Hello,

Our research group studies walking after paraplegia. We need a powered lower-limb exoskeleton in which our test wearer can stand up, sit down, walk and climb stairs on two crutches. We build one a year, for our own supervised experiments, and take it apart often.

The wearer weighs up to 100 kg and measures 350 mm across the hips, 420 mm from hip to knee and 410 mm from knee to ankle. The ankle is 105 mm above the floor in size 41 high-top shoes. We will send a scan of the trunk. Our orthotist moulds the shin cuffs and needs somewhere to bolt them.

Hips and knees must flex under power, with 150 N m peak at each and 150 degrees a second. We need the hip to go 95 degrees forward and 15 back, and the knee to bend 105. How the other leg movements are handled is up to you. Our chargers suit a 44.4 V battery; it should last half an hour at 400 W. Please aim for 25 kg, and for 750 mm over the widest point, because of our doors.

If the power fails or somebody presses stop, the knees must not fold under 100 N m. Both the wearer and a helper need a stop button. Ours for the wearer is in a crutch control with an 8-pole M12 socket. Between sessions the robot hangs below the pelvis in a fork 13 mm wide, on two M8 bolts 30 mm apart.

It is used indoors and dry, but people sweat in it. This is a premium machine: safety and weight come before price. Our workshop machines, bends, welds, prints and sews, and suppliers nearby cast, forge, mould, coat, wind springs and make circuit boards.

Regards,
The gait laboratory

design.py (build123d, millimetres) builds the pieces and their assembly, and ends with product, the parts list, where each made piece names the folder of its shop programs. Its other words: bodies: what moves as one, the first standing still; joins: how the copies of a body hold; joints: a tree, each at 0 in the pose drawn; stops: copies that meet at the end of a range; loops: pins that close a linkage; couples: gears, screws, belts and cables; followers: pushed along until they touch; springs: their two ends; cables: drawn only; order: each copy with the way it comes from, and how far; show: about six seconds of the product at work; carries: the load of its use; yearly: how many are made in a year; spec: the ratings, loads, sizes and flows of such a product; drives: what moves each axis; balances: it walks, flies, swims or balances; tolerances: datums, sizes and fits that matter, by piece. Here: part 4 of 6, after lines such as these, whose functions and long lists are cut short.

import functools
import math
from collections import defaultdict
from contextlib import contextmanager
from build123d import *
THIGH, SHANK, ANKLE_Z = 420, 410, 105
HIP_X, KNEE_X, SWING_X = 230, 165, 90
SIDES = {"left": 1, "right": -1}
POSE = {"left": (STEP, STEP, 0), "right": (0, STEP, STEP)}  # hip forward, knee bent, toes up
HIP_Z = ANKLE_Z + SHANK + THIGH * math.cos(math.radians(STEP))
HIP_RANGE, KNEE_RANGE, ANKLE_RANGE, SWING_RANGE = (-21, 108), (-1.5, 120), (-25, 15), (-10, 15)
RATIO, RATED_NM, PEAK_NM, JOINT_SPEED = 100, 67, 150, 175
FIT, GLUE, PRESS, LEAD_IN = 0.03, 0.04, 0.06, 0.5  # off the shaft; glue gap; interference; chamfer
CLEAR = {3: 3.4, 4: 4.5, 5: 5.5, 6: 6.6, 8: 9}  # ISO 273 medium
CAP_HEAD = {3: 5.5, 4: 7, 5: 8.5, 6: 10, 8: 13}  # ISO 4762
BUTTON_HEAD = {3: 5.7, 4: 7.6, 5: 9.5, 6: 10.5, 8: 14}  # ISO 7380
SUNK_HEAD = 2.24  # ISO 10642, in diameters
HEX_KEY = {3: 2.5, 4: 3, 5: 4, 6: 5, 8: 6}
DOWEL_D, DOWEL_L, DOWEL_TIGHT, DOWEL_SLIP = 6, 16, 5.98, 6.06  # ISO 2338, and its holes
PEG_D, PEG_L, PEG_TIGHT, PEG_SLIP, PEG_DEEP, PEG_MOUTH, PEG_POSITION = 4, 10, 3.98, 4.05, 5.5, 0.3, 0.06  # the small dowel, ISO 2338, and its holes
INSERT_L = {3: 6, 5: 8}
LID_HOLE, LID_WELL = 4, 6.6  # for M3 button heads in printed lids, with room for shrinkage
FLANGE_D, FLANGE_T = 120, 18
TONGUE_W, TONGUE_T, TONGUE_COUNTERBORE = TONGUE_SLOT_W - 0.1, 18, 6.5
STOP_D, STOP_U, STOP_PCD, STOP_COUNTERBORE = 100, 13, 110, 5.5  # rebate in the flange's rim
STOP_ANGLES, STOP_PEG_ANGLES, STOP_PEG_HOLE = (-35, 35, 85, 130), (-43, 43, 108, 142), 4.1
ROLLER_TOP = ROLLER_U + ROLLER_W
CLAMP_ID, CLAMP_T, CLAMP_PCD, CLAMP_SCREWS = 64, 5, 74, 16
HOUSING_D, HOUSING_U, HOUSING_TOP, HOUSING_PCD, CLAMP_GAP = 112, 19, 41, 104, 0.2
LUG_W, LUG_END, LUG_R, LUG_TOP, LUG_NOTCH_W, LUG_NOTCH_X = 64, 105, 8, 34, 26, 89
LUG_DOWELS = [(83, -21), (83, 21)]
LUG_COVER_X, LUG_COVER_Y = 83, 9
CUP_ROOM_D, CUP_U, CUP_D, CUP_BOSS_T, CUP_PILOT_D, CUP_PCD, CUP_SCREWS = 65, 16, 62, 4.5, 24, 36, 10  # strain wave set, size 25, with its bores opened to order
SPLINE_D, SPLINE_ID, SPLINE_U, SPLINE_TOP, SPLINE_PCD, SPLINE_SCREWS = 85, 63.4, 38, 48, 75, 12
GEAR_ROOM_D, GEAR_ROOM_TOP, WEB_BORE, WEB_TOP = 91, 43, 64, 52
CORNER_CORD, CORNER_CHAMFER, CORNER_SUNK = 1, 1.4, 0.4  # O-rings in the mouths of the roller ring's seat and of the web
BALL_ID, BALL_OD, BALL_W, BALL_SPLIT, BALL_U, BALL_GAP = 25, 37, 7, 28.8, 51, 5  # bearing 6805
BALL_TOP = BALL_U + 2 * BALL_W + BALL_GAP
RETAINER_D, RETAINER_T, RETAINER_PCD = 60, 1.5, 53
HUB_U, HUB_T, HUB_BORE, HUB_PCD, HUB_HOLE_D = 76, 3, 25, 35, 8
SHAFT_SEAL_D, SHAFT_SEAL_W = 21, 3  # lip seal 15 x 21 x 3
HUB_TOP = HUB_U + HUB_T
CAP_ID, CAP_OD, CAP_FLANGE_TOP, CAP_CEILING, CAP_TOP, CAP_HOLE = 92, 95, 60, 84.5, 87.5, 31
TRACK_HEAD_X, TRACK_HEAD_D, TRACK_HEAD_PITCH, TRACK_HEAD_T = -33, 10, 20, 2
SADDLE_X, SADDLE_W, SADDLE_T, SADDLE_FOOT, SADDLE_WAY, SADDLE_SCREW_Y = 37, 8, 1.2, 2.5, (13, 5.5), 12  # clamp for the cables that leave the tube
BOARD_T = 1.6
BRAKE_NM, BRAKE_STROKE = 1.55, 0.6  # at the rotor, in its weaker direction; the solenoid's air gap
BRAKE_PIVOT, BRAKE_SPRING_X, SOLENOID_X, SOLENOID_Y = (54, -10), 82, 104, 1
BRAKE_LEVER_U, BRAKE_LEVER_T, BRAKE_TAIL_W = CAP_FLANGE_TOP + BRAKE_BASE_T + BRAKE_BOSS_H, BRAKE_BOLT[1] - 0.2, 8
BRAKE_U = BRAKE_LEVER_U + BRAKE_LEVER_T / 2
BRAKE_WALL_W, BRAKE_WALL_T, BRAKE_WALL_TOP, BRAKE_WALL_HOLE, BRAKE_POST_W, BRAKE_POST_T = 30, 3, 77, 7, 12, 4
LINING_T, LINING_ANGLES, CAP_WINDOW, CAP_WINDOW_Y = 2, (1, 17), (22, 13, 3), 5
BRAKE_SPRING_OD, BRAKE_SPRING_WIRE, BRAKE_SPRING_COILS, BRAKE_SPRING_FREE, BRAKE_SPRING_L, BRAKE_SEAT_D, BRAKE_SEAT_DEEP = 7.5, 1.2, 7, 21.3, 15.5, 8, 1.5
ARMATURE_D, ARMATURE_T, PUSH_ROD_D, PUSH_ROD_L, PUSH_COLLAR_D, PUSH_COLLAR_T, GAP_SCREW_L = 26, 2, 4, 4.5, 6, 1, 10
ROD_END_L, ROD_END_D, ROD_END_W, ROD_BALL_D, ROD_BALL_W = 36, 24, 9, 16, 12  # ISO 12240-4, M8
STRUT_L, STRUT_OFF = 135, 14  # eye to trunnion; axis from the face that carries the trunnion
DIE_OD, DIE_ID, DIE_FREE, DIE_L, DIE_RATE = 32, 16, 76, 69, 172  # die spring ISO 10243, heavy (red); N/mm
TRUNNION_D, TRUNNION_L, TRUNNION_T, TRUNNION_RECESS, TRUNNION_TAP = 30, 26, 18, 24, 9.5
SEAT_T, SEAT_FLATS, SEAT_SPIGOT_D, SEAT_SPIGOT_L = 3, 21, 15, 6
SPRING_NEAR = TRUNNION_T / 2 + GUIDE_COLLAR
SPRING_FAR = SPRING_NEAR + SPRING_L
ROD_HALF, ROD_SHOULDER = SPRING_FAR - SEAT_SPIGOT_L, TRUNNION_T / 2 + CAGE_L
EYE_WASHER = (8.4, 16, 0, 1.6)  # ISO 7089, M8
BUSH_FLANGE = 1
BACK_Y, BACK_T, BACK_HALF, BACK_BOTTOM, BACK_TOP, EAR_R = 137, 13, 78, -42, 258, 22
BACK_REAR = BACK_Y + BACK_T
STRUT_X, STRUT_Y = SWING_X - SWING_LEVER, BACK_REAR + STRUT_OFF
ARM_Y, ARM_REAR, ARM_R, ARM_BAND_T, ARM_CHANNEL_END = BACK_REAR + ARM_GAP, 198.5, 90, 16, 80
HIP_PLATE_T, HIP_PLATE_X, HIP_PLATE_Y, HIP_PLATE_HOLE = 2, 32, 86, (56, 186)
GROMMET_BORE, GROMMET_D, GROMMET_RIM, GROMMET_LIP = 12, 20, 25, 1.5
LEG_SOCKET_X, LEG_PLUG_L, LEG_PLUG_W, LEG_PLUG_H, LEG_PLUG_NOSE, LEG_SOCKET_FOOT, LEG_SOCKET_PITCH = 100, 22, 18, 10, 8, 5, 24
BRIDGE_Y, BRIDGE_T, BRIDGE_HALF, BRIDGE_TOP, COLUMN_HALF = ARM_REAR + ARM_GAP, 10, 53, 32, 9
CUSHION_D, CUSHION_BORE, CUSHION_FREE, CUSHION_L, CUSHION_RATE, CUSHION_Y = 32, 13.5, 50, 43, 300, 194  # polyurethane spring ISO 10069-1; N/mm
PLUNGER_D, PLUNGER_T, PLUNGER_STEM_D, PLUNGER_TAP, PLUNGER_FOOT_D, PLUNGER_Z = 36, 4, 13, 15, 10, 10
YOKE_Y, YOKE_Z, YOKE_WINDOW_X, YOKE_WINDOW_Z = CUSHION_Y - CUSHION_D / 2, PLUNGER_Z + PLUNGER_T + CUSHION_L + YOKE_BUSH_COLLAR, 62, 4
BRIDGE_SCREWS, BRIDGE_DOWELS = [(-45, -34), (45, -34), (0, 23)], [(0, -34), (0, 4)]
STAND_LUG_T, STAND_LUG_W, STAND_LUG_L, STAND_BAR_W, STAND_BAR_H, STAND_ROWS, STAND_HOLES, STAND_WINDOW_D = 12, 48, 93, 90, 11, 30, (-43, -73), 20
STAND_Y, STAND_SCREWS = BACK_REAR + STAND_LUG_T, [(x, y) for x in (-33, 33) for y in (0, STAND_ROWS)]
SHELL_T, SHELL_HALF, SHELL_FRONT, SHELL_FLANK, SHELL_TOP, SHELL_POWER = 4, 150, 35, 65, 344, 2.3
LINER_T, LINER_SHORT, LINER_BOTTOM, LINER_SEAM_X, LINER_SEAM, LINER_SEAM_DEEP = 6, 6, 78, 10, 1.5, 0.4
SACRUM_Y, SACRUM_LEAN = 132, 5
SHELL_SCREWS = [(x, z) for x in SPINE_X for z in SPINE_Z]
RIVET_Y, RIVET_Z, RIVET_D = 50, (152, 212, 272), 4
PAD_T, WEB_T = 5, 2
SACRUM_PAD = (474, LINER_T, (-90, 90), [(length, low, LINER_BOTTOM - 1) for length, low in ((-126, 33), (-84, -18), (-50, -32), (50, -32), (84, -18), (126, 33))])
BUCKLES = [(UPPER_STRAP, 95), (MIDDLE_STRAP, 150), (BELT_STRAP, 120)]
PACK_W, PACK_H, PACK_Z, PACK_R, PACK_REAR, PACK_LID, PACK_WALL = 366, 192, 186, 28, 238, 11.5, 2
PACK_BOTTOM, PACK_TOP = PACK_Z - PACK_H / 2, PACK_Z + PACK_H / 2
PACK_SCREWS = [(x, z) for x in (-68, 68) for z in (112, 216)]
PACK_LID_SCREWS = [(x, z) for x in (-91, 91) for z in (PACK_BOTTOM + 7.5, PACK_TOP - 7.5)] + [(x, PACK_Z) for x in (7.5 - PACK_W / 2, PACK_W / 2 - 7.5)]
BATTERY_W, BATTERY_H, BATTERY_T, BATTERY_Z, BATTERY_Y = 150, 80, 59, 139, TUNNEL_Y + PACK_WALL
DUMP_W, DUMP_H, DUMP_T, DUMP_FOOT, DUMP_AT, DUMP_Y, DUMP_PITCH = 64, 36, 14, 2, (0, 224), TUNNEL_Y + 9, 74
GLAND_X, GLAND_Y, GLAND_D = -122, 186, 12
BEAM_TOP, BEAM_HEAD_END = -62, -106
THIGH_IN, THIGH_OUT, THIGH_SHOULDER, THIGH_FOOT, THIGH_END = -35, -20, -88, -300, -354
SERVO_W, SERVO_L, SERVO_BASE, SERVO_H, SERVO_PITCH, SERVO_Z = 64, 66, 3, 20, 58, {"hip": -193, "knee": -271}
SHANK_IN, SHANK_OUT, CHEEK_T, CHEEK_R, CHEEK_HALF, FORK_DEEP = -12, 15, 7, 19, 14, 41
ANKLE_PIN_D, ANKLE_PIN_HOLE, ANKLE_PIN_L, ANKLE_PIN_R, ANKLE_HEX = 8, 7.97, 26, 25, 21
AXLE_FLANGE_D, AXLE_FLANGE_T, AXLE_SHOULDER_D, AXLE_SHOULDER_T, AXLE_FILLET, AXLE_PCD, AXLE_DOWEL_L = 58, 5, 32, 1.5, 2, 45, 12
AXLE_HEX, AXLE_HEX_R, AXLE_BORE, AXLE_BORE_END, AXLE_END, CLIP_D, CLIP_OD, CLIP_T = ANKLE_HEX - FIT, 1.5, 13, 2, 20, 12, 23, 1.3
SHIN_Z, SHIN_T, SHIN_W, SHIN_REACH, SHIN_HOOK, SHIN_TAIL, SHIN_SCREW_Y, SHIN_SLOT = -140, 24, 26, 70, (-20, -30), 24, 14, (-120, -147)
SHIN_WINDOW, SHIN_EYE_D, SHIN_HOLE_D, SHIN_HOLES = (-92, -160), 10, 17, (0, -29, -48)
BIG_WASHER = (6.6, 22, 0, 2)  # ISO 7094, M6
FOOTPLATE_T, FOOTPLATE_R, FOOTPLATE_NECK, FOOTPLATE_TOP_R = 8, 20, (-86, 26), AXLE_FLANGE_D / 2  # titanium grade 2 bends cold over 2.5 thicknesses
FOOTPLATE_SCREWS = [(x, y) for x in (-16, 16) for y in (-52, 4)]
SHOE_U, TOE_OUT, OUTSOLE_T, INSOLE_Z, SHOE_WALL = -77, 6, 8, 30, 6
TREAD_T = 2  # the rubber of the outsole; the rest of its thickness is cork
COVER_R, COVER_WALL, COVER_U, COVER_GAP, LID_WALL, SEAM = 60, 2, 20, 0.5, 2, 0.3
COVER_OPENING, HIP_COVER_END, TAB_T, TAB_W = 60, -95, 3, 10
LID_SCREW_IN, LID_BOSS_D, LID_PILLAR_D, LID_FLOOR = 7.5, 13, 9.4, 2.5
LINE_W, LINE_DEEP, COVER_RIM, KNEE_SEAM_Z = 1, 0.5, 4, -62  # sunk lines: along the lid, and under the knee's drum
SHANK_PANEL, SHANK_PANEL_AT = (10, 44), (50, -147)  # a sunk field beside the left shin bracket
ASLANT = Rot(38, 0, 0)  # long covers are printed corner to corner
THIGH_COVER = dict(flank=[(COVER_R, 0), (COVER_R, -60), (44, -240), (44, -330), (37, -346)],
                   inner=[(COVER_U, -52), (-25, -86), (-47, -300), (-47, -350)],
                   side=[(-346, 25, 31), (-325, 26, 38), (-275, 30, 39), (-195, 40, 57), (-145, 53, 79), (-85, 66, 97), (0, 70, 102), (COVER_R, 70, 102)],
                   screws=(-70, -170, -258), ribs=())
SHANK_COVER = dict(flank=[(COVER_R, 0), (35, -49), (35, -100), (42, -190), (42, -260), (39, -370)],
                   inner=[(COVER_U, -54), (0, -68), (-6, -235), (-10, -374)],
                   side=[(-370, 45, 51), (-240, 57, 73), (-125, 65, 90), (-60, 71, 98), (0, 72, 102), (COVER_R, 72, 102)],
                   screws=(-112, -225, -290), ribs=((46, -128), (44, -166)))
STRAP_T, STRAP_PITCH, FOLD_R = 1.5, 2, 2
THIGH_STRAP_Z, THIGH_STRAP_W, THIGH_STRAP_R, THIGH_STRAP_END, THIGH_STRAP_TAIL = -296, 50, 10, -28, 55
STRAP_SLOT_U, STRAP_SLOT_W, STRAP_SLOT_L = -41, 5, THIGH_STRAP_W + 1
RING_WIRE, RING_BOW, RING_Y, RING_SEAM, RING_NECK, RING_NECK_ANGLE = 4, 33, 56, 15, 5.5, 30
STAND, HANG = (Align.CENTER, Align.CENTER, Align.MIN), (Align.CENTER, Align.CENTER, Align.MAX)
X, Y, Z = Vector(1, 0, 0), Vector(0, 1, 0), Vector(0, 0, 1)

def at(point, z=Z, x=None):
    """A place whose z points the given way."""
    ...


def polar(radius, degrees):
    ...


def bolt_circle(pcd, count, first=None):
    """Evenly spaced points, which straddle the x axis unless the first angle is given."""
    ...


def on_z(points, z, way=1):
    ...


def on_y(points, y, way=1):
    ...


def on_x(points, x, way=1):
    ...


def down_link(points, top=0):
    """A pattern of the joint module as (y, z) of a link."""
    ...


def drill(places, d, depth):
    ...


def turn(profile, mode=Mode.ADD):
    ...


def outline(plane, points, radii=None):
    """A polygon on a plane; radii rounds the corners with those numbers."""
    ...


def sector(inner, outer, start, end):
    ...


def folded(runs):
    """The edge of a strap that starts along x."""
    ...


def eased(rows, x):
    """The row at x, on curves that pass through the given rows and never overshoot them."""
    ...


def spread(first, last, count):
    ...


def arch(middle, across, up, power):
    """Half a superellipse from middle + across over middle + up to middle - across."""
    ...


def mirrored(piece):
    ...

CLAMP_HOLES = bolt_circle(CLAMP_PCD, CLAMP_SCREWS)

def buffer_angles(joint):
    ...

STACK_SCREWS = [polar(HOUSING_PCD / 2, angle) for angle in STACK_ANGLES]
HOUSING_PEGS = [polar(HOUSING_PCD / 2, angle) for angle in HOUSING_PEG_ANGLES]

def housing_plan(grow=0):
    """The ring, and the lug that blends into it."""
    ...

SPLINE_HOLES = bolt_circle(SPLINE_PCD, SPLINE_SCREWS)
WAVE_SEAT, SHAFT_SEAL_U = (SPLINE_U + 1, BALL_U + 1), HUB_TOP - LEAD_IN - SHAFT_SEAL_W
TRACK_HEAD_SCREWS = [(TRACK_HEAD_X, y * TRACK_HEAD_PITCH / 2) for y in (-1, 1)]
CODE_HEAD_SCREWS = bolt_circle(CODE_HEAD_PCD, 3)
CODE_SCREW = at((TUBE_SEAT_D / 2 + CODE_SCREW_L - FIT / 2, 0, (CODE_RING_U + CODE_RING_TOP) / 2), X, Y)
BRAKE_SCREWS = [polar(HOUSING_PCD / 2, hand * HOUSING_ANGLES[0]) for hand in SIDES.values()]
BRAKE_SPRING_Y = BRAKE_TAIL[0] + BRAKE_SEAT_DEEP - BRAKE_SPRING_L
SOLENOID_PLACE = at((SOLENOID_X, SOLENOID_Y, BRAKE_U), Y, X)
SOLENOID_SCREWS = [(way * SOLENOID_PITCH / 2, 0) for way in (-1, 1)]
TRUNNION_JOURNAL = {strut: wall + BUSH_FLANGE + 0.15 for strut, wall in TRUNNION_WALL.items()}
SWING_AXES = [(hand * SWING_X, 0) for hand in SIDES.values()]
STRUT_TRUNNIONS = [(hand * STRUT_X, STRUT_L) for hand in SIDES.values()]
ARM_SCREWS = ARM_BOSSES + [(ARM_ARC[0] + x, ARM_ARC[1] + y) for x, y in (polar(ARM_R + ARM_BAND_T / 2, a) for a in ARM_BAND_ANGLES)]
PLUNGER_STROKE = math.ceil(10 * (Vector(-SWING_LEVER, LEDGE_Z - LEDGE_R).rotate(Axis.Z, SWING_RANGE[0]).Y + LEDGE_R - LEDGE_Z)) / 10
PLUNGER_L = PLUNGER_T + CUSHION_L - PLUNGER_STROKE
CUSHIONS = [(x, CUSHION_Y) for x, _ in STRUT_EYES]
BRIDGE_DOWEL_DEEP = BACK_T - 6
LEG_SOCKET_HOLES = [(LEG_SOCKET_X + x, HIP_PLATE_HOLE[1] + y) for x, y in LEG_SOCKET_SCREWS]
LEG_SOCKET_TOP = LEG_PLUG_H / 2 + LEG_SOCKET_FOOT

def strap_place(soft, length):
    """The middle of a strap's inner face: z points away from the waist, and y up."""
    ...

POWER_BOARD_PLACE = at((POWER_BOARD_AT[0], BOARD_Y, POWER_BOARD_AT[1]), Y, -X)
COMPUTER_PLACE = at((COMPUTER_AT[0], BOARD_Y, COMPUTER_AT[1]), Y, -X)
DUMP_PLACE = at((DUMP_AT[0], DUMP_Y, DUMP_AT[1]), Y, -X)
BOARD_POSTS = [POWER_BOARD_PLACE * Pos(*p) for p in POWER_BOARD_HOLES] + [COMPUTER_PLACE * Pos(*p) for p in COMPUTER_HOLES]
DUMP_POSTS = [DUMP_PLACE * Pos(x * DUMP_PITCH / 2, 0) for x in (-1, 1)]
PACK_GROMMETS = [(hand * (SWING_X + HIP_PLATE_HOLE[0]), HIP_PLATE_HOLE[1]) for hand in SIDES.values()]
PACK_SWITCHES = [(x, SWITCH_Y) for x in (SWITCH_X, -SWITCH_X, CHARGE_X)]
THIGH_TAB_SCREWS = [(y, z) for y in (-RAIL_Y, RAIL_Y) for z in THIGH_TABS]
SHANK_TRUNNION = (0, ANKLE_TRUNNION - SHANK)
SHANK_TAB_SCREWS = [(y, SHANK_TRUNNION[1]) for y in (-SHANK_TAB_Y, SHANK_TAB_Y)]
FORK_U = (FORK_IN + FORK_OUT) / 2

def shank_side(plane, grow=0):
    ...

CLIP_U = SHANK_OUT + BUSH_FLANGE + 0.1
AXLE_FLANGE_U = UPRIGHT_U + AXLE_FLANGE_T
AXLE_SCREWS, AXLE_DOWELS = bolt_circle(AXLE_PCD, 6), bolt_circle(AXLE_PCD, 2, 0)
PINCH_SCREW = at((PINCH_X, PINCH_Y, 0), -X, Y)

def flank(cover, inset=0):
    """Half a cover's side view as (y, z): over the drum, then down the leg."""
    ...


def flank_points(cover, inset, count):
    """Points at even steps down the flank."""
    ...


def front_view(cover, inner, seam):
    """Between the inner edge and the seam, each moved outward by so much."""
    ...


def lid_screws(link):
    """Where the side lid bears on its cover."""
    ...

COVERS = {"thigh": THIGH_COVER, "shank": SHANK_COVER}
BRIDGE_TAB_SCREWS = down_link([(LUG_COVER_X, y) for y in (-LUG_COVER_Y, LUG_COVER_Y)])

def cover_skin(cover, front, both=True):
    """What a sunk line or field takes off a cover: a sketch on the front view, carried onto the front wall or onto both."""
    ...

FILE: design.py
def cover_band(link, beam, tab_u, tab_screws):
    """Front and back walls round drive and beam, open to the lid; beam is the opening that the beam fills."""
    cover = COVERS[link]

    def body(inset, inner, seam):
        with BuildPart() as solid:
            with BuildSketch(Plane.YZ):
                add(flank(cover, inset))
                mirror(about=Plane.YZ)
            extrude(amount=2 * COVER_R, both=True)
            extrude(front_view(cover, inner, seam), 2 * COVER_R, both=True, mode=Mode.INTERSECT)
        return solid.part

    with BuildPart() as room:
        add(body(COVER_WALL, COVER_WALL, 5))
        with Locations((LUG_TOP, 0, -LUG_COVER_X)):
            Box(TAB_T, 2 * COVER_R, TAB_W, align=(Align.MIN, Align.CENTER, Align.CENTER), mode=Mode.SUBTRACT)
        for y, z in tab_screws:
            with Locations((tab_u, y + math.copysign(COVER_R / 2 - 4, y), z)):
                Box(TAB_T, COVER_R, TAB_W, align=(Align.MIN, Align.CENTER, Align.CENTER), mode=Mode.SUBTRACT)
        for u, z in cover["ribs"]:
            with Locations((u, 0, z)):
                Box(COVER_R, 2 * COVER_R, TAB_T, align=(Align.MIN, Align.CENTER, Align.CENTER), mode=Mode.SUBTRACT)
    with BuildPart() as band:
        add(body(0, 0, 0))
        add(room.part, mode=Mode.SUBTRACT)
        add(beam, mode=Mode.SUBTRACT)
        extrude(Plane.YZ * Rot(0, 0, -90) * housing_plan(COVER_GAP - 0.1), ROLLER_TOP, X, mode=Mode.SUBTRACT)
        add(cover_skin(cover, front_view(cover, 0, -COVER_RIM) - front_view(cover, -COVER_RIM, -COVER_RIM - LINE_W)), mode=Mode.SUBTRACT)
        drill(on_x([(0, 0)], COVER_U + COVER_WALL + 1), 2 * (COVER_R - COVER_WALL) - 0.2, 2 * COVER_WALL)
        extrude(Plane.YZ * sector(1, 2 * COVER_R, 90 - COVER_OPENING / 2, 90 + COVER_OPENING / 2), 2 * COVER_R, X, mode=Mode.SUBTRACT)
        with Locations(*lid_screws(link)):
            Cylinder(LID_BOSS_D / 2, 11, align=HANG)
        drill(lid_screws(link), 4, INSERT_L[3] + 1.5)
        drill(on_x(BRIDGE_TAB_SCREWS, LUG_TOP + TAB_T) + on_x(tab_screws, tab_u + TAB_T), CLEAR[4], TAB_T)
    return band.part


@functools.cache
def thigh_band():
    with BuildPart() as beam:
        for u, bottom in ((THIGH_OUT, THIGH_END), (LUG_TOP, BEAM_HEAD_END - 30)):
            with Locations((u, 0, 0)):
                Box(2 * COVER_R, LUG_W + 2 * COVER_GAP, -bottom, align=(Align.MAX, Align.CENTER, Align.MAX))
    return cover_band("thigh", beam.part, THIGH_OUT, THIGH_TAB_SCREWS)


def make_hip_cover():
    with BuildPart() as cover:
        add(thigh_band())
        split(bisect_by=Plane.XY.offset(HIP_COVER_END + SEAM))
    return cover.part


def make_thigh_cover():
    with BuildPart() as cover:
        add(thigh_band())
        split(bisect_by=Plane.XY.offset(HIP_COVER_END - SEAM), keep=Keep.BOTTOM)
        with Locations((STRAP_SLOT_U + STRAP_T / 2 + FOLD_R, 0, THIGH_STRAP_Z)):  # open inward, so the cover lifts off the strap
            Box(COVER_R, 2 * COVER_R, STRAP_SLOT_L, align=(Align.MAX, Align.CENTER, Align.CENTER), mode=Mode.SUBTRACT)
    return cover.part


@functools.cache
def shank_band():
    with BuildPart() as beam:
        extrude(shank_side(Plane.YZ.offset(SHANK_OUT), COVER_GAP - 0.05), COVER_R, -X)
        with Locations((LUG_TOP, 0, 0)):
            Box(2 * COVER_R, LUG_W + 2 * COVER_GAP - 0.1, -BEAM_HEAD_END, align=(Align.MAX, Align.CENTER, Align.MAX))
    with BuildPart() as upright:
        add(cover_band("shank", beam.part, SHANK_OUT, SHANK_TAB_SCREWS))
        with BuildSketch(Plane.XZ):
            with Locations((SHANK_OUT + SHIN_W / 2, sum(SHIN_WINDOW) / 2)):
                RectangleRounded(SHIN_W + 3, SHIN_WINDOW[0] - SHIN_WINDOW[1], 8)
        extrude(amount=COVER_R, mode=Mode.SUBTRACT)
        with Locations((-3, 0, SHANK_COVER["flank"][-1][1])):  # the end is open for the strut and the sole's cable
            Box(COVER_R, 2 * (SHANK_COVER["flank"][-1][0] - COVER_WALL), 2 * COVER_WALL + 1, align=(Align.MIN, Align.CENTER, Align.CENTER), mode=Mode.SUBTRACT)
        with BuildSketch(Plane.XZ, mode=Mode.PRIVATE) as seam:
            with Locations((0, KNEE_SEAM_Z)):
                Rectangle(3 * COVER_R, LINE_W)
        add(cover_skin(SHANK_COVER, seam.sketch), mode=Mode.SUBTRACT)
    return upright.part


def make_left_shank_cover():
    with BuildSketch(Plane.XZ) as panel:
        with Locations(SHANK_PANEL_AT):
            RectangleRounded(*SHANK_PANEL, 2)
    with BuildPart() as cover:
        add(ASLANT * shank_band())
        add(ASLANT * cover_skin(SHANK_COVER, panel.sketch, both=False), mode=Mode.SUBTRACT)
    return cover.part


def make_right_shank_cover():
    return mirrored(ASLANT * shank_band())


def side_lid(link):
    """The crowned outer side of a link."""
    cover = COVERS[link]

    def body(inset):
        wires = []
        for half, z in flank_points(cover, inset, 39):
            _, seam, crown = eased(cover["side"], z)
            base, dome = seam - 3 - inset, (1 - (max(z, 0) / (COVER_R - inset)) ** 3) ** (1 / 3)
            top = arch(Vector(base, 0, z), Y * half, X * (3 + inset + (crown - inset - seam) * dome), 3)
            wires.append(Wire([top, Edge.make_line(top @ 1, top @ 0)]))
        return Solid.make_loft(wires)

    with BuildPart() as pillars:
        with Locations(*lid_screws(link)):
            Cylinder(LID_PILLAR_D / 2, COVER_R, align=STAND)
    with BuildPart() as upright:
        add(body(0))
        add(body(LID_WALL) - pillars.part, mode=Mode.SUBTRACT)
        add(extrude(front_view(cover, -COVER_R, SEAM), 2 * COVER_R, both=True, mode=Mode.PRIVATE) - pillars.part, mode=Mode.SUBTRACT)
        wells = [p * Pos(0, 0, COVER_R) for p in lid_screws(link)]
        drill(wells, LID_HOLE, COVER_R)
        drill(wells, LID_WELL, COVER_R - LID_FLOOR)
    with BuildPart() as lid:
        with Locations(ASLANT):
            add(upright.part)
    return lid.part


def make_thigh_lid():
    return side_lid("thigh")


def make_shank_lid():
    return side_lid("shank")


THIGH_STRAP_HALF = THIGH_COVER["flank"][2][0]
STRAP_CORNER_U = eased(THIGH_COVER["side"], THIGH_STRAP_Z + THIGH_STRAP_W / 2)[2] + 0.5 - THIGH_STRAP_R
STRAP_END, STRAP_CROWN, STRAP_FLANK = STRAP_CORNER_U - THIGH_STRAP_END, 2 * (THIGH_STRAP_HALF - THIGH_STRAP_R), STRAP_CORNER_U - STRAP_SLOT_U - STRAP_T / 2 - FOLD_R
THIGH_STRAP_OVER = THIGH_STRAP_R + STRAP_T + 2 * STRAP_T
THIGH_STRAP = [(RING_SEAM, RING_NECK_ANGLE, FOLD_R), (RING_NECK, -180 - RING_NECK_ANGLE, RING_WIRE / 2),
               (RING_Y + THIGH_STRAP_HALF - FOLD_R, 90, FOLD_R), (STRAP_FLANK, 90, THIGH_STRAP_R), (STRAP_CROWN, 90, THIGH_STRAP_R),
               (STRAP_END, -180, STRAP_T), (STRAP_END, -90, THIGH_STRAP_OVER), (STRAP_CROWN, -90, THIGH_STRAP_OVER), (STRAP_FLANK, 180, STRAP_T), (THIGH_STRAP_TAIL, 0, 0)]
RING_U = STRAP_SLOT_U - (STRAP_T + RING_WIRE) / 2


def make_thigh_strap():
    """Hook and loop, sewn round its ring and threaded through the beam. Its tail is stowed round the cover; in use it goes round the thigh, through the ring and back on itself."""
    with BuildPart() as strap:
        extrude(folded(THIGH_STRAP), THIGH_STRAP_W / 2, both=True)
    return strap.part


def make_strap_ring():
    """A D-ring: its bar lies on the y axis."""
    half = (STRAP_SLOT_L + RING_WIRE) / 2 + 1
    with BuildPart() as loop:
        middle = outline(Plane.XY, [(0, half), (0, -half), (RING_BOW, -half), (RING_BOW, half)], {0: RING_WIRE - 1, 1: RING_WIRE - 1, 2: half - 1, 3: half - 1}).wire()
        with BuildSketch(Plane(middle @ 0, z_dir=middle % 0)):
            Circle(RING_WIRE / 2)
        sweep(path=middle)
    return loop.part


# ================================================================ fasteners
def make_screw(standard, d, length):
    with BuildPart() as screw:
        tip = [(0, -length), (d, -length, d / 10)]
        if standard == "ISO4762":
            top = d
            turn([*tip, (d, 0), (CAP_HEAD[d], 0), (CAP_HEAD[d], top, d / 10), (0, top)])
        elif standard == "ISO7380":
            top, head = 0.55 * d, BUTTON_HEAD[d]
            turn([*tip, (d, 0), (head, 0), (head, 0.15 * top), (0.9 * head, 0.4 * top), (0.7 * head, 0.75 * top), (0.42 * head, top), (0, top)])
        elif standard == "ISO4026":
            top = 0
            turn([*tip, (d, 0, d / 10), (0, 0)])
        else:
            top = 0
            turn([*tip, (d, (1 - SUNK_HEAD) * d / 2), (SUNK_HEAD * d, 0), (0, 0)])
        with BuildSketch(Plane.XY.offset(top)):
            RegularPolygon(HEX_KEY[d] / 2 * {"ISO4762": 1, "ISO4026": 0.6}.get(standard, 0.8), 6, major_radius=False)
        extrude(amount=-0.4 * d, mode=Mode.SUBTRACT)
    return screw.part


def make_nut(d, flats, height, collar=0):
    with BuildPart() as nut:
        with BuildSketch():
            RegularPolygon(flats / 2, 6, major_radius=False)
        extrude(amount=height)
        if collar:
            Cylinder(0.45 * flats, collar, align=STAND)
        drill(on_z([(0, 0)], 0, -1), d, max(height, collar))
    return nut.part


def make_dowel(d, length):
    with BuildPart() as dowel:
        turn([(0, 0), (d, 0, 0.6), (d, length, 0.6), (0, length)])
    return dowel.part


def make_e_clip():
    with BuildPart() as clip:
        with BuildSketch():
            Circle(CLIP_OD / 2)
            Circle(CLIP_D / 2, mode=Mode.SUBTRACT)
            Rectangle(CLIP_D * 2, CLIP_D * 0.85, align=(Align.MIN, Align.CENTER), mode=Mode.SUBTRACT)
        extrude(amount=CLIP_T)
    return clip.part


def make_rivet(grip):
    with BuildPart() as rivet:
        head = [(7, 0), (5.5, 1.4), (2.5, 2.3), (0, 2.4)]
        turn([(RIVET_D, 0), *head, *[(d, -grip - z) for d, z in head[::-1]], (RIVET_D, -grip)])
    return rivet.part


# ================================================================ putting it together
PLACES, BODIES, JOINS, STEPS = defaultdict(list), defaultdict(list), [], [[]]
JOINTS, STOPS, LOOPS, COUPLES, FOLLOWERS, SPRINGS, DRIVES, CABLES = [], [], [], [], [], [], [], []
PELVIS = Pos(0, 0, HIP_Z)


def axis_of(place):
    return Plane(place).z_dir


def point_of(place, *xyz):
    return (place * Pos(*xyz)).position


def each(frame, places):
    return [frame * p for p in places]


def place(piece, body, *places):
    """Adds copies of a piece to a body, and gives their names."""
    names = [f"{piece}-{len(PLACES[piece]) + k + 1}" for k in range(len(places))]
    PLACES[piece] += places
    BODIES[body] += names
    return names


def step(names, way, travel=40):
    STEPS[-1].append({"put": names, "from": way, "travel": travel})


def put(piece, body, places, way=None, travel=40, **joins):
    """One step of the order; without a way, the copies come down their own z. joins: press=copy, glue=copy and so on."""
    names = place(piece, body, *places)
    step(names, axis_of(places[0]) if way is None else way, travel)
    JOINS.extend([name, other, how] for name in names for how, other in joins.items())
    return names[0]


@contextmanager
def group(name, way, travel=None):
    """What is built aside, and then comes in as one; without a travel, its way is a path of straight moves."""
    STEPS.append([])
    yield
    steps = STEPS.pop()
    STEPS[-1].append({"group": name, "steps": steps})
    STEPS[-1].append({"put": ["@" + name], **({"from": way, "travel": travel} if travel else {"path": way})})


def bearing(kind, inner_body, outer_body, where, way):
    names = place(kind + " inner ring", inner_body, where) + place(kind + " outer ring", outer_body, where)
    step(names, way)
    return names

def build_joint(name, joint, hand, flange, housing, upper, lower):
    """A hip or knee module: flange is the place of its output, on the upper link; housing that of its drive, on the lower.
    The thread lock also seals the tapped holes that lead out of the gear's grease room."""
    rotor, out = name + " rotor", axis_of(housing)
    output = put("Output flange", upper, [flange])
    middle = flange * Pos(0, 0, (STOP_U + FLANGE_T) / 2) * Rot(90 - 90 * hand, 0, 0) * Pos(0, 0, (STOP_U - FLANGE_T) / 2)
    put("Dowel 4x10", upper, each(flange, on_z([polar(STOP_PCD / 2, hand * a) for a in STOP_PEG_ANGLES], STOP_U - PEG_DEEP)), press=output)
    stop = put(joint.capitalize() + " stop", upper, [middle], out)
    put("Cap screw M4x12, thread lock", upper, each(flange, on_z([polar(STOP_PCD / 2, hand * a) for a in STOP_ANGLES], STOP_COUNTERBORE, -1)))
    buffers = [put("Stop buffer", upper, [middle * Rot(0, 0, a)], out, glue=stop) for a in buffer_angles(joint)]
    tube = put("Cable tube", upper, [flange], press=output)
    put("Tube liner", upper, [flange], -out, 90, glue=tube)
    with group(name + " bearing housing", out, 90):
        case = put("Bearing housing", lower, [housing])
        put("Output seal", lower, [housing], press=case)
        put("Dowel 4x10", lower, each(housing, on_z(HOUSING_PEGS, HOUSING_TOP - PEG_DEEP)), press=case)
    bearing("Crossed roller", upper, lower, housing, out)
    put("Clamp ring", upper, [flange], travel=60)
    put("Countersunk screw M3x12, thread lock", upper, each(flange, on_z(CLAMP_HOLES, ROLLER_TOP + CLAMP_T)))
    cup = put("Flexspline", upper, [flange], travel=80)
    put("Cap screw M5x12, thread lock", upper, each(flange, on_z(bolt_circle(CUP_PCD, CUP_SCREWS, 0), CUP_U + CUP_BOSS_T)), travel=50)
    put("Housing O-ring", lower, [housing * Pos(0, 0, HOUSING_TOP + CLAMP_GAP - CORNER_SUNK)], travel=60)
    with group(name + " ring gear", out, 60):  # goes over the cup while that is still round; the mesh is seen through the web
        put("Flexspline housing", lower, [housing])
        put("Circular spline", lower, [housing], -out)
        put("Cap screw M4x12, thread lock", lower, each(housing, on_z(SPLINE_HOLES, WEB_TOP)))
    put("Web O-ring", lower, [housing * Pos(0, 0, WEB_TOP - CORNER_SUNK)])
    with group(name + " motor", out, 70):  # brings the wave generator in last, while its rotor is turned slowly
        plate = put("Motor plate", lower, [housing])
        bearing("Input bearing", rotor, lower, housing * Pos(0, 0, BALL_TOP - BALL_W), -out)
        step(place("Inner spacer", rotor, housing * Pos(0, 0, BALL_U + BALL_W)) + place("Outer spacer", lower, housing * Pos(0, 0, BALL_U + BALL_W)), -out)
        bearing("Input bearing", rotor, lower, housing * Pos(0, 0, BALL_U), -out)
        put("Bearing retainer", lower, [housing * Pos(0, 0, BALL_U - RETAINER_T)], -out)
        put("Button screw M3x6, thread lock", lower, each(housing, on_z(bolt_circle(RETAINER_PCD, 3), BALL_U - RETAINER_T, -1)))
        stator = put("Motor stator", lower, [housing], glue=plate)
        with group(name + " shaft", out, 50):
            shaft = put("Input shaft", rotor, [housing])
            put("Shaft seal", rotor, [housing * at((0, 0, SHAFT_SEAL_U + SHAFT_SEAL_W), -Z, X)], out, press=shaft)
            hub = put("Rotor hub", rotor, [housing])
            put("Countersunk screw M3x6, thread lock", rotor, each(housing, on_z(bolt_circle(HUB_PCD, 4), HUB_TOP)))
            magnets = put("Motor rotor", rotor, [housing], -out, 60, glue=hub)
            put("Motor encoder ring", rotor, [housing], glue=hub)
        wave = put("Wave generator", rotor, [housing], -out)
        put("Shaft nut, thread lock", rotor, [housing * at((0, 0, SPLINE_U), -Z, X)])
    put("Joint encoder ring", upper, [flange])
    put("Set screw M3x6, thread lock", upper, [flange * CODE_SCREW])  # 0.2 N m, for the tube's thin wall
    put("Motor cap", lower, [housing])
    braked = joint == "knee"  # two of its screws come with the brake
    put("Cap screw M4x25, thread lock", lower, each(housing, on_z([p for p in STACK_SCREWS if not (braked and p in BRAKE_SCREWS)], CAP_FLANGE_TOP)), travel=70)
    put("Joint encoder head", lower, [housing * Pos(0, 0, CAP_TOP)])
    put("Motor encoder head", lower, [housing * Pos(TRACK_HEAD_X, 0, CAP_TOP)])
    put("Button screw M3x5, thread lock", lower, each(housing, on_z(CODE_HEAD_SCREWS, CAP_TOP + BOARD_T) + on_z(TRACK_HEAD_SCREWS, CAP_TOP + TRACK_HEAD_T)))
    put("Cable clamp", lower, [housing * Pos(SADDLE_X, 0, CAP_TOP)])
    put("Button screw M3x6, thread lock", lower, [housing * Pos(SADDLE_X, SADDLE_SCREW_Y, CAP_TOP + SADDLE_FOOT)])

    side = name.split()[0]
    limits, posed, axis = (HIP_RANGE, POSE[side][0], -X) if joint == "hip" else (KNEE_RANGE, POSE[side][1], X)
    limits = [a - posed for a in limits]
    JOINTS.append({"name": name, "type": "hinge", "on": upper, "moves": lower, "at": housing.position, "axis": axis, "range": limits})
    JOINTS.append({"name": rotor, "type": "hinge", "on": lower, "moves": rotor, "at": housing.position, "axis": axis})
    STOPS.extend({"joint": name, "at": a, "between": [case, b]} for a, b in zip(limits, buffers if joint == "hip" else buffers[::-1]))
    COUPLES.append({"follows": rotor, "drive": name, "ratio": RATIO, "between": [wave, cup], "unit": True})
    DRIVES.append({"joint": name, "by": [stator, magnets], "rated": RATED_NM, "peak": PEAK_NM, "speed": JOINT_SPEED, "brake": braked})
    return magnets


def build_brake(name, housing, link, rotor):
    """It goes in through the open cover, and then up to the cap."""
    crank, pusher, plane = name + " lever", name + " armature", Plane(housing)
    out, seat, magnet = plane.z_dir, housing * at((BRAKE_SPRING_X, BRAKE_SPRING_Y, BRAKE_U), Y, X), housing * SOLENOID_PLACE
    onto_spring = [plane.y_dir * (BRAKE_SEAT_DEEP + LEAD_IN), out * 30]
    with group(name, [plane.x_dir * 2 * LINING_T, out * 60]):
        put("Brake bracket", link, [housing])
        case, armature = place("Brake solenoid", link, magnet) + place("Solenoid armature", pusher, magnet)
        step([case, armature], plane.y_dir)
        put("Button screw M3x6, thread lock", link, each(magnet, on_z(SOLENOID_SCREWS, -BRAKE_WALL_T, -1)))
        spring = place("Brake spring", link, seat)
        STEPS[-1].append({"put": spring, "path": onto_spring})
        with group(crank, onto_spring):
            lever = put("Brake lever", crank, [housing])
            lining = put("Brake lining", crank, [housing], -plane.x_dir, glue=lever)
        put("Brake pivot bolt, thread lock", link, [housing * Pos(*BRAKE_PIVOT, BRAKE_LEVER_U)])  # dry film on its shoulder, no grease
        screw = put("Set screw M4x10, thread lock", crank, each(magnet, on_z([(0, 0)], -PUSH_ROD_L - GAP_SCREW_L, -1)))
    lift = round(math.degrees(BRAKE_STROKE / (SOLENOID_X - BRAKE_PIVOT[0])), 1)
    JOINTS.append({"name": name, "type": "slide", "on": link, "moves": pusher, "at": magnet.position, "axis": -plane.y_dir, "range": [-BRAKE_STROKE, BRAKE_STROKE]})
    JOINTS.append({"name": crank, "type": "hinge", "on": link, "moves": crank, "at": point_of(housing, *BRAKE_PIVOT, BRAKE_U), "axis": -out, "range": [0, lift]})
    STOPS.extend({"joint": name, "at": end, "between": [armature, case]} for end in (-BRAKE_STROKE, BRAKE_STROKE))
    STOPS.append({"joint": crank, "at": 0, "between": [lining, rotor]})
    FOLLOWERS.append({"joint": crank, "between": [screw, armature], "toward": -1})
    SPRINGS.append({"copy": spring[0], "from": [link, seat.position], "to": [crank, point_of(seat, 0, 0, BRAKE_SPRING_L)]})


def span(values):
    return [math.floor(10 * min(values)) / 10, math.ceil(10 * max(values)) / 10]


def seat_spring(coil, seat, body, rod, end, near):
    """A spring that stands on a body, with the seat and the nut that draw it up on the rod."""
    spring = put(coil, body, [end * Pos(0, 0, near)], travel=120)
    put(seat, rod, [end * Pos(0, 0, SPRING_FAR)])
    put("Thin nut M8", rod, [end * Pos(0, 0, SPRING_FAR + SEAT_T)])
    SPRINGS.append({"copy": spring, "from": [body, point_of(end, 0, 0, near)], "to": [rod, point_of(end, 0, 0, SPRING_FAR)]})


def build_strut(joint, kind, eye, centre, out):
    """The strut of a joint, from its lever's eye to a trunnion in the link; out points away from the face that carries the trunnion.
    The ankle's comes with both its springs; the swing's gets its one spring when the arm is in place."""
    name, link, lever = joint["name"], joint["on"], joint["moves"]
    swivel, rod, cage, along = name + " trunnion", name + " rod", name + " cup", (centre - eye).normalized()
    middle, foot = at(centre, along, out), centre - out * (STRUT_OFF - BUSH_FLANGE)
    struts = [centre - joint["at"] - (eye - joint["at"]).rotate(Axis((0, 0, 0), joint["axis"]), angle) for angle in (0, *spread(*joint["range"], 21))]
    stroke = span([struts[0].length - strut.length for strut in struts])
    JOINTS.append({"name": swivel, "type": "hinge", "on": link, "moves": swivel, "at": centre, "axis": out,
                   "range": span([math.degrees(math.asin(along.cross(strut.normalized()).dot(out))) for strut in struts])})
    JOINTS.append({"name": rod, "type": "slide", "on": swivel, "moves": rod, "at": centre, "axis": along, "range": stroke})
    LOOPS.append({"between": [rod, lever], "at": eye, "axis": out})
    with group(name + " strut", out, 45):
        if kind == "swing":
            put("Trunnion", swivel, [at(foot, out, along)])
            put("Guide bush", swivel, [middle * Pos(0, 0, TRUNNION_T / 2)])
            put("Strut rod", rod, [middle * Rot(0, 0, 90)], travel=130)
        else:
            below = middle * Rot(180, 0, 0)
            block = put("Ankle trunnion", swivel, [at(foot, out, -along)])
            put("Guide bush", swivel, [below * Pos(0, 0, TRUNNION_T / 2)])
            with group(name + " spring cage", along, 130):
                put("Ankle rod", rod, [middle])
                cup = put("Spring cup", cage, [middle * Pos(0, 0, TRUNNION_T / 2)], travel=100)
                seat_spring("Die spring", "Die spring seat", cage, rod, middle, SPRING_FAR - DIE_L)
            seat_spring("Ankle spring", "Spring seat", swivel, rod, below, SPRING_NEAR)
            JOINTS.append({"name": cage, "type": "slide", "on": rod, "moves": cage, "at": point_of(middle, 0, 0, ROD_SHOULDER), "axis": along, "range": [0, -stroke[0]]})
            FOLLOWERS.append({"joint": cage, "between": [cup, block], "toward": -1})
        put("Thin nut M8", rod, [at(eye + along * (ROD_END_L + 4), -along, out)])  # locks the rod end
        step(place("Rod end", rod, at(eye, along, out)) + place("Rod end ball", lever, at(eye, out, along)), -along)
    back = foot - out * TRUNNION_JOURNAL[kind]
    put("Large washer M6", swivel, [at(back, -out, along)], travel=30)
    put("Button screw M6x10, thread lock", swivel, [at(back - out * BIG_WASHER[3], -out, along)], travel=40)


def arm_place(hand):
    return PELVIS * Pos(hand * SWING_X, 0, 0) * Rot(0, 90 - 90 * hand, 0)


def put_hip_plate(body, frame, way):
    put("Hip plate", body, [frame * Pos(0, 0, way * (TONGUE_W + HIP_PLATE_T) / 2)], axis_of(frame) * way, 15)
    put("Button screw M5x10, thread lock", body, each(frame, on_z(ARM_SCREWS, way * (TONGUE_W / 2 + HIP_PLATE_T), way)))


def leg_socket_place(hand):
    return arm_place(hand) * at((LEG_SOCKET_X, HIP_PLATE_HOLE[1], hand * (TONGUE_W / 2 - LEG_SOCKET_TOP)), Z * hand, X)


def build_pelvis():
    body = "pelvis"
    plate = put("Backplate", body, [PELVIS])
    put("Dowel 6x16", body, each(PELVIS, on_y(BRIDGE_DOWELS, BACK_REAR - BRIDGE_DOWEL_DEEP)), press=plate)
    put("Wide bush", body, each(PELVIS, on_y(STRUT_TRUNNIONS, BACK_REAR)), press=plate)
    arms = {}
    for side, hand in SIDES.items():
        link, frame, eye = side + " pelvic arm", arm_place(hand), point_of(PELVIS, hand * STRUT_X, STRUT_Y, 0)
        # The wearer's load moves it outward against the strut's spring, and inward against the cushion. It swings fully inward only with the foot lifted past the other one.
        JOINTS.append({"name": side + " swing", "type": "hinge", "on": body, "moves": link, "at": frame.position, "axis": -hand * Y, "range": SWING_RANGE,
                       "after": {side + " hip": 45}, "holds_by": "load"})
        build_strut(JOINTS[-1], "swing", eye, eye + Z * STRUT_L, Y)
        with group(link, hand * X, 200):
            arms[side] = put(link.capitalize(), link, [frame])
            for y, way in ((ARM_Y, -1), (ARM_REAR, 1)):
                put("Pivot bush", link, each(frame, on_y([(0, 0)], y, way)), press=arms[side])
            put_hip_plate(link, frame, hand)
            put("Leg socket", link, [leg_socket_place(hand)], -Z, 50)
            put("Button screw M3x6, thread lock", link, each(frame, on_z(LEG_SOCKET_HOLES, hand * (TONGUE_W / 2 + HIP_PLATE_T), hand)))
            put("Plate grommet", link, each(frame, on_z([HIP_PLATE_HOLE], hand * (TONGUE_W / 2 + HIP_PLATE_T), hand)))
        put("Washer M8", link, [at(eye - Y * (ROD_BALL_W / 2), -Y, X)])
        put("Button screw M8x25, thread lock", link, [at(eye - Y * (ROD_BALL_W / 2 + EYE_WASHER[3]), -Y, X)], travel=70)
    with group("bridge", Y, 70):
        bridge = put("Pivot bridge", body, [PELVIS])
        put("Pivot pin", body, each(PELVIS, on_y(SWING_AXES, BRIDGE_Y)), -Y)
        put("Washer M12", body, each(PELVIS, on_y(SWING_AXES, BRIDGE_Y + BRIDGE_T)))
        put("Lock nut M12", body, each(PELVIS, on_y(SWING_AXES, BRIDGE_Y + BRIDGE_T + 2.5)))
        for side, seat in zip(SIDES, each(PELVIS, on_z(CUSHIONS, PLUNGER_Z))):
            slider, ends = side + " plunger", [point_of(seat, 0, 0, PLUNGER_T + z) for z in (0, CUSHION_L)]
            guide = put("Yoke bush", body, [seat * Pos(0, 0, YOKE_Z - PLUNGER_Z)], -Z, 20)
            with group(slider, -Y, 70):
                plunger = put("Plunger", slider, [seat * Rot(0, 0, 90)])
                cushion = put("Swing cushion", slider, [seat * Pos(0, 0, PLUNGER_T)], travel=50)
            bolt = put("Shoulder bolt, thread lock", slider, [seat * Pos(0, 0, PLUNGER_L)])
            JOINTS.append({"name": slider, "type": "slide", "on": body, "moves": slider, "at": ends[1], "axis": Z, "range": [0, PLUNGER_STROKE]})
            FOLLOWERS.append({"joint": slider, "between": [plunger, arms[side]], "toward": -1})
            SPRINGS.append({"copy": cushion, "from": [slider, ends[0]], "to": [body, ends[1]]})
            STOPS.extend({"joint": slider, "at": end, "between": pair} for end, pair in ((0, [bolt, bridge]), (PLUNGER_STROKE, [plunger, guide])))
            STOPS.extend({"joint": side + " swing", "at": end, "between": [arms[side], copy]} for end, copy in zip(SWING_RANGE, (plunger, bridge)))
    put("Cap screw M8x70", body, each(PELVIS, on_y(BRIDGE_SCREWS, BRIDGE_Y + BRIDGE_T)), travel=80)
    for side, (x, z) in zip(SIDES, STRUT_TRUNNIONS):
        seat_spring("Strut spring", "Spring seat", side + " swing trunnion", side + " swing rod", PELVIS * Pos(x, STRUT_Y, z), SPRING_NEAR)
    lug = PELVIS * Pos(0, STAND_Y, BACK_BOTTOM)
    put("Stand lug", body, [lug], -Z)
    put("Cap screw M6x25, thread lock", body, each(lug, on_z(STAND_SCREWS, -STAND_BAR_H, -1)))


def build_trunk():
    body = "pelvis"
    with group("trunk", -Y, 60):
        shell = put("Trunk shell", body, [PELVIS])
        put("Insert M5", body, each(PELVIS, on_y(SHELL_SCREWS, BACK_Y)), press=shell)  # all inserts are knurled and melted in
        wings = {}
        for side, hand in SIDES.items():
            wings[side] = put(side.capitalize() + " corset wing", body, [PELVIS], hand * X, 60)
            holes = [(RIVET_Y, z) for z in RIVET_Z]
            put("Washer M4", body, each(PELVIS, on_x(holes, hand * (SHELL_HALF + PAD_T), hand)))
            put("Rivet", body, each(PELVIS, on_x(holes, hand * (SHELL_HALF + PAD_T + 0.8), hand)))
        put("Trunk liner", body, [PELVIS], -Y, 300, glue=shell)
        put("Sacrum pad", body, [PELVIS * Pos(0, SACRUM_Y, 0) * Rot(SACRUM_LEAN, 0, 180) * Pos(0, SACRUM_PAD[0] + LINER_T - SHELL_FRONT, 0)], -Y, 300, glue=shell)
        pads = {side: put(side.capitalize() + " belt pad", body, [PELVIS], -Y, 120, sew=wings[side]) for side in SIDES}
        for piece, start, end, (soft, length) in zip(("Upper strap", "Middle strap", "Belt strap"), (wings, wings, pads), (wings, wings, pads), BUCKLES):
            put(piece, body, [PELVIS], -Y, 120, sew=start["right"])
            seat = PELVIS * strap_place(soft, length)
            buckle = place("Ratchet buckle", body, seat)
            step(buckle + place("Buckle catch", body, seat), axis_of(seat))
            JOINS.append([buckle[0], end["left"], "sew"])
    put("Cap screw M5x12, thread lock", body, each(PELVIS, on_y(SHELL_SCREWS, BACK_Y + 4.5)))


def build_backpack():
    body = "pelvis"
    with group("backpack", Y, 60):
        case = put("Backpack case", body, [PELVIS])
        put("Insert M3", body, each(PELVIS, BOARD_POSTS + DUMP_POSTS + on_y(PACK_LID_SCREWS, PACK_REAR)), travel=90, press=case)
        put("Case grommet", body, each(PELVIS, on_z(PACK_GROMMETS, PACK_BOTTOM, -1)))
        put("Cable gland", body, each(PELVIS, on_z([(GLAND_X, GLAND_Y)], PACK_BOTTOM, -1)))
        put("Gland nut", body, each(PELVIS, on_z([(GLAND_X, GLAND_Y)], PACK_BOTTOM + PACK_WALL)), travel=10)
    put("Washer M4", body, each(PELVIS, on_y(PACK_SCREWS, BACK_REAR + PACK_WALL)), travel=100)
    put("Button screw M4x10, thread lock", body, each(PELVIS, on_y(PACK_SCREWS, BACK_REAR + PACK_WALL + 0.8)), travel=100)
    for hand, (x, y) in zip(SIDES.values(), PACK_GROMMETS):
        tie = PELVIS * Pos(x, y, PACK_BOTTOM + PACK_WALL + GROMMET_LIP) * Rot(0, 0, 90 * hand)
        STEPS[-1].append({"put": place("Cable tie", body, tie), "in_place": "tied"})
    put("Distribution board", body, [PELVIS * POWER_BOARD_PLACE], travel=100)
    put("Computer", body, [PELVIS * COMPUTER_PLACE], travel=100)
    put("Button screw M3x6, thread lock", body, [PELVIS * p * Pos(0, 0, BOARD_T) for p in BOARD_POSTS], travel=40)
    put("Shunt regulator", body, [PELVIS * DUMP_PLACE], travel=70)
    put("Button screw M3x6, thread lock", body, [PELVIS * p * Pos(0, 0, DUMP_FOOT) for p in DUMP_POSTS])
    for piece, hole in zip(("Emergency stop button", "Main switch", "Charge socket"), PACK_SWITCHES):
        put(piece, body, each(PELVIS, on_z([hole], PACK_TOP)), travel=45)
        put("Switch nut", body, each(PELVIS, on_z([hole], PACK_TOP - PACK_WALL, -1)), travel=36)
    put("Battery", body, each(PELVIS, on_y([(0, BATTERY_Z)], BATTERY_Y)), travel=70)
    with group("backpack lid", Y, 30):
        lid = put("Backpack lid", body, [PELVIS])
        put("Battery pad", body, each(PELVIS, on_y([(0, BATTERY_Z)], PACK_REAR + PACK_LID - PACK_WALL, -1)), glue=lid)
    put("Button screw M3x8", body, each(PELVIS, on_y(PACK_LID_SCREWS, PACK_REAR + PACK_WALL)))


class Leg:
    """The places of one leg's links: pieces that both legs share are turned half round for the right one, handed ones only moved."""

    def __init__(self, side):
        self.side, self.hand = side, SIDES[side]
        hip, knee, ankle = POSE[side]
        self.out, turned = X * self.hand, Rot(0, 0, 90 - 90 * self.hand)
        thigh = PELVIS * Rot(-hip, 0, 0)
        self.handed_shank = thigh * Pos(self.hand * KNEE_X, 0, -THIGH) * Rot(knee, 0, 0)
        self.handed_foot = self.handed_shank * Pos(0, 0, -SHANK) * Rot(-ankle, 0, 0)
        self.thigh, self.shank, self.foot = thigh * Pos(self.hand * HIP_X, 0, 0) * turned, self.handed_shank * turned, self.handed_foot * turned
        self.shoe = self.handed_foot * Pos(self.hand * SHOE_U, 0, -ANKLE_Z) * Rot(0, 0, self.hand * TOE_OUT)
        self.hip_flange, self.hip_housing = PELVIS * at(self.out * HIP_X, self.out, Y), self.thigh * at((0, 0, 0), X, -Z)
        self.knee_flange, self.knee_housing = self.thigh * at((KNEE_X - HIP_X, 0, -THIGH), X, Z), self.shank * at((0, 0, 0), X, -Z)
        self.servos = {joint: self.thigh * at((THIGH_OUT, 0, z), X, Y) for joint, z in SERVO_Z.items()}
        self.arm_body, self.thigh_body, self.shank_body, self.foot_body = (f"{side} {link}" for link in ("pelvic arm", "thigh", "shank", "foot"))

    def own(self, piece):
        return f"{self.side.capitalize()} {piece}"


def build_shank(leg):
    """The shank beam with its ankle and foot; gives the ankle joint."""
    shank, foot, out, ankle = leg.shank_body, leg.foot_body, leg.out, [(0, -SHANK)]
    beam = put("Shank beam", shank, [leg.shank])
    put("Dowel 6x16", shank, each(leg.shank, on_x(down_link(LUG_DOWELS), HOUSING_U - DOWEL_L / 2)), press=beam)
    put("Long bush", shank, each(leg.shank, on_x([SHANK_TRUNNION], SHANK_OUT)), press=beam)
    put("Ankle bush", shank, each(leg.shank, on_x(ankle, SHANK_IN, -1)), press=beam)
    put("Wide bush", shank, each(leg.shank, on_x(ankle, SHANK_OUT)), press=beam)
    hub, axle = leg.handed_foot * at(out * FORK_U, X, Y), leg.foot * at((0, 0, 0), X, Y)
    lever = put("Ankle lever", foot, [hub], -axis_of(leg.shank), 60)
    with group(leg.side + " footplate", -out, 50):
        plate = put(leg.own("footplate"), foot, [leg.handed_foot])
        shaft = put("Ankle axle", foot, [axle])
        put("Countersunk screw M5x12, thread lock", foot, each(axle, on_z(AXLE_SCREWS, AXLE_FLANGE_U)))
        for hole in each(axle, on_z(AXLE_DOWELS, AXLE_FLANGE_U - AXLE_DOWEL_L)):
            JOINS.append([put("Dowel 6x12", foot, [hole], press=shaft), plate, "press"])
    put("E-clip", foot, [axle * Pos(0, 0, CLIP_U)], -Plane(axle).x_dir, 25)
    put("Cap screw M6x25, thread lock", foot, [hub * PINCH_SCREW])  # class 12.9, 15 N m
    JOINS.append([lever, shaft, "clamp"])
    pin = put("Stop pin", shank, each(leg.shank, on_x([(0, ANKLE_PIN_R - SHANK)], SHANK_OUT - ANKLE_PIN_L)), press=beam)  # pressed flush
    put("Sole pressure sensor", foot, [leg.shoe * Pos(0, 0, OUTSOLE_T + FOOTPLATE_T)], glue=plate)
    shoe = [place(leg.own(piece), foot, leg.shoe)[0] for piece in ("sneaker", "ankle strap", "laces")]
    STEPS[-1].append({"put": shoe, "path": [Z * (FOOTPLATE_T + 1), out * -120]})
    put("Countersunk screw M5x16, thread lock", foot, each(leg.shoe, on_z(FOOTPLATE_SCREWS, OUTSOLE_T, -1)))
    above = shoe[0]
    for piece, low, high in (("Midsole", TREAD_T, OUTSOLE_T), ("Outsole", 0, TREAD_T)):
        above = put(piece, foot, [leg.shoe * Pos(0, 0, (low + high) / 2) * Rot(0, 90 - 90 * leg.hand, 0) * Pos(0, 0, (low - high) / 2)], -Z, glue=above)
    limits = [a - POSE[leg.side][2] for a in ANKLE_RANGE]
    JOINTS.append({"name": leg.side + " ankle", "type": "hinge", "on": shank, "moves": foot, "at": leg.foot.position, "axis": -X, "range": limits,
                   "after": {leg.side + " hip": 45}, "holds_by": "load"})
    STOPS.extend({"joint": leg.side + " ankle", "at": a, "between": [lever, pin]} for a in limits)
    return JOINTS[-1]


def put_cover(piece, body, where, frame, link, above, below, way):
    """A cover with the inserts for its lid, between two heights."""
    with group(f"{body} {piece.lower()}", way, 120):
        cover = put(piece, body, [where])
        put("Insert M3", body, [frame * p for p in lid_screws(link) if above > p.position.Z > below], press=cover)
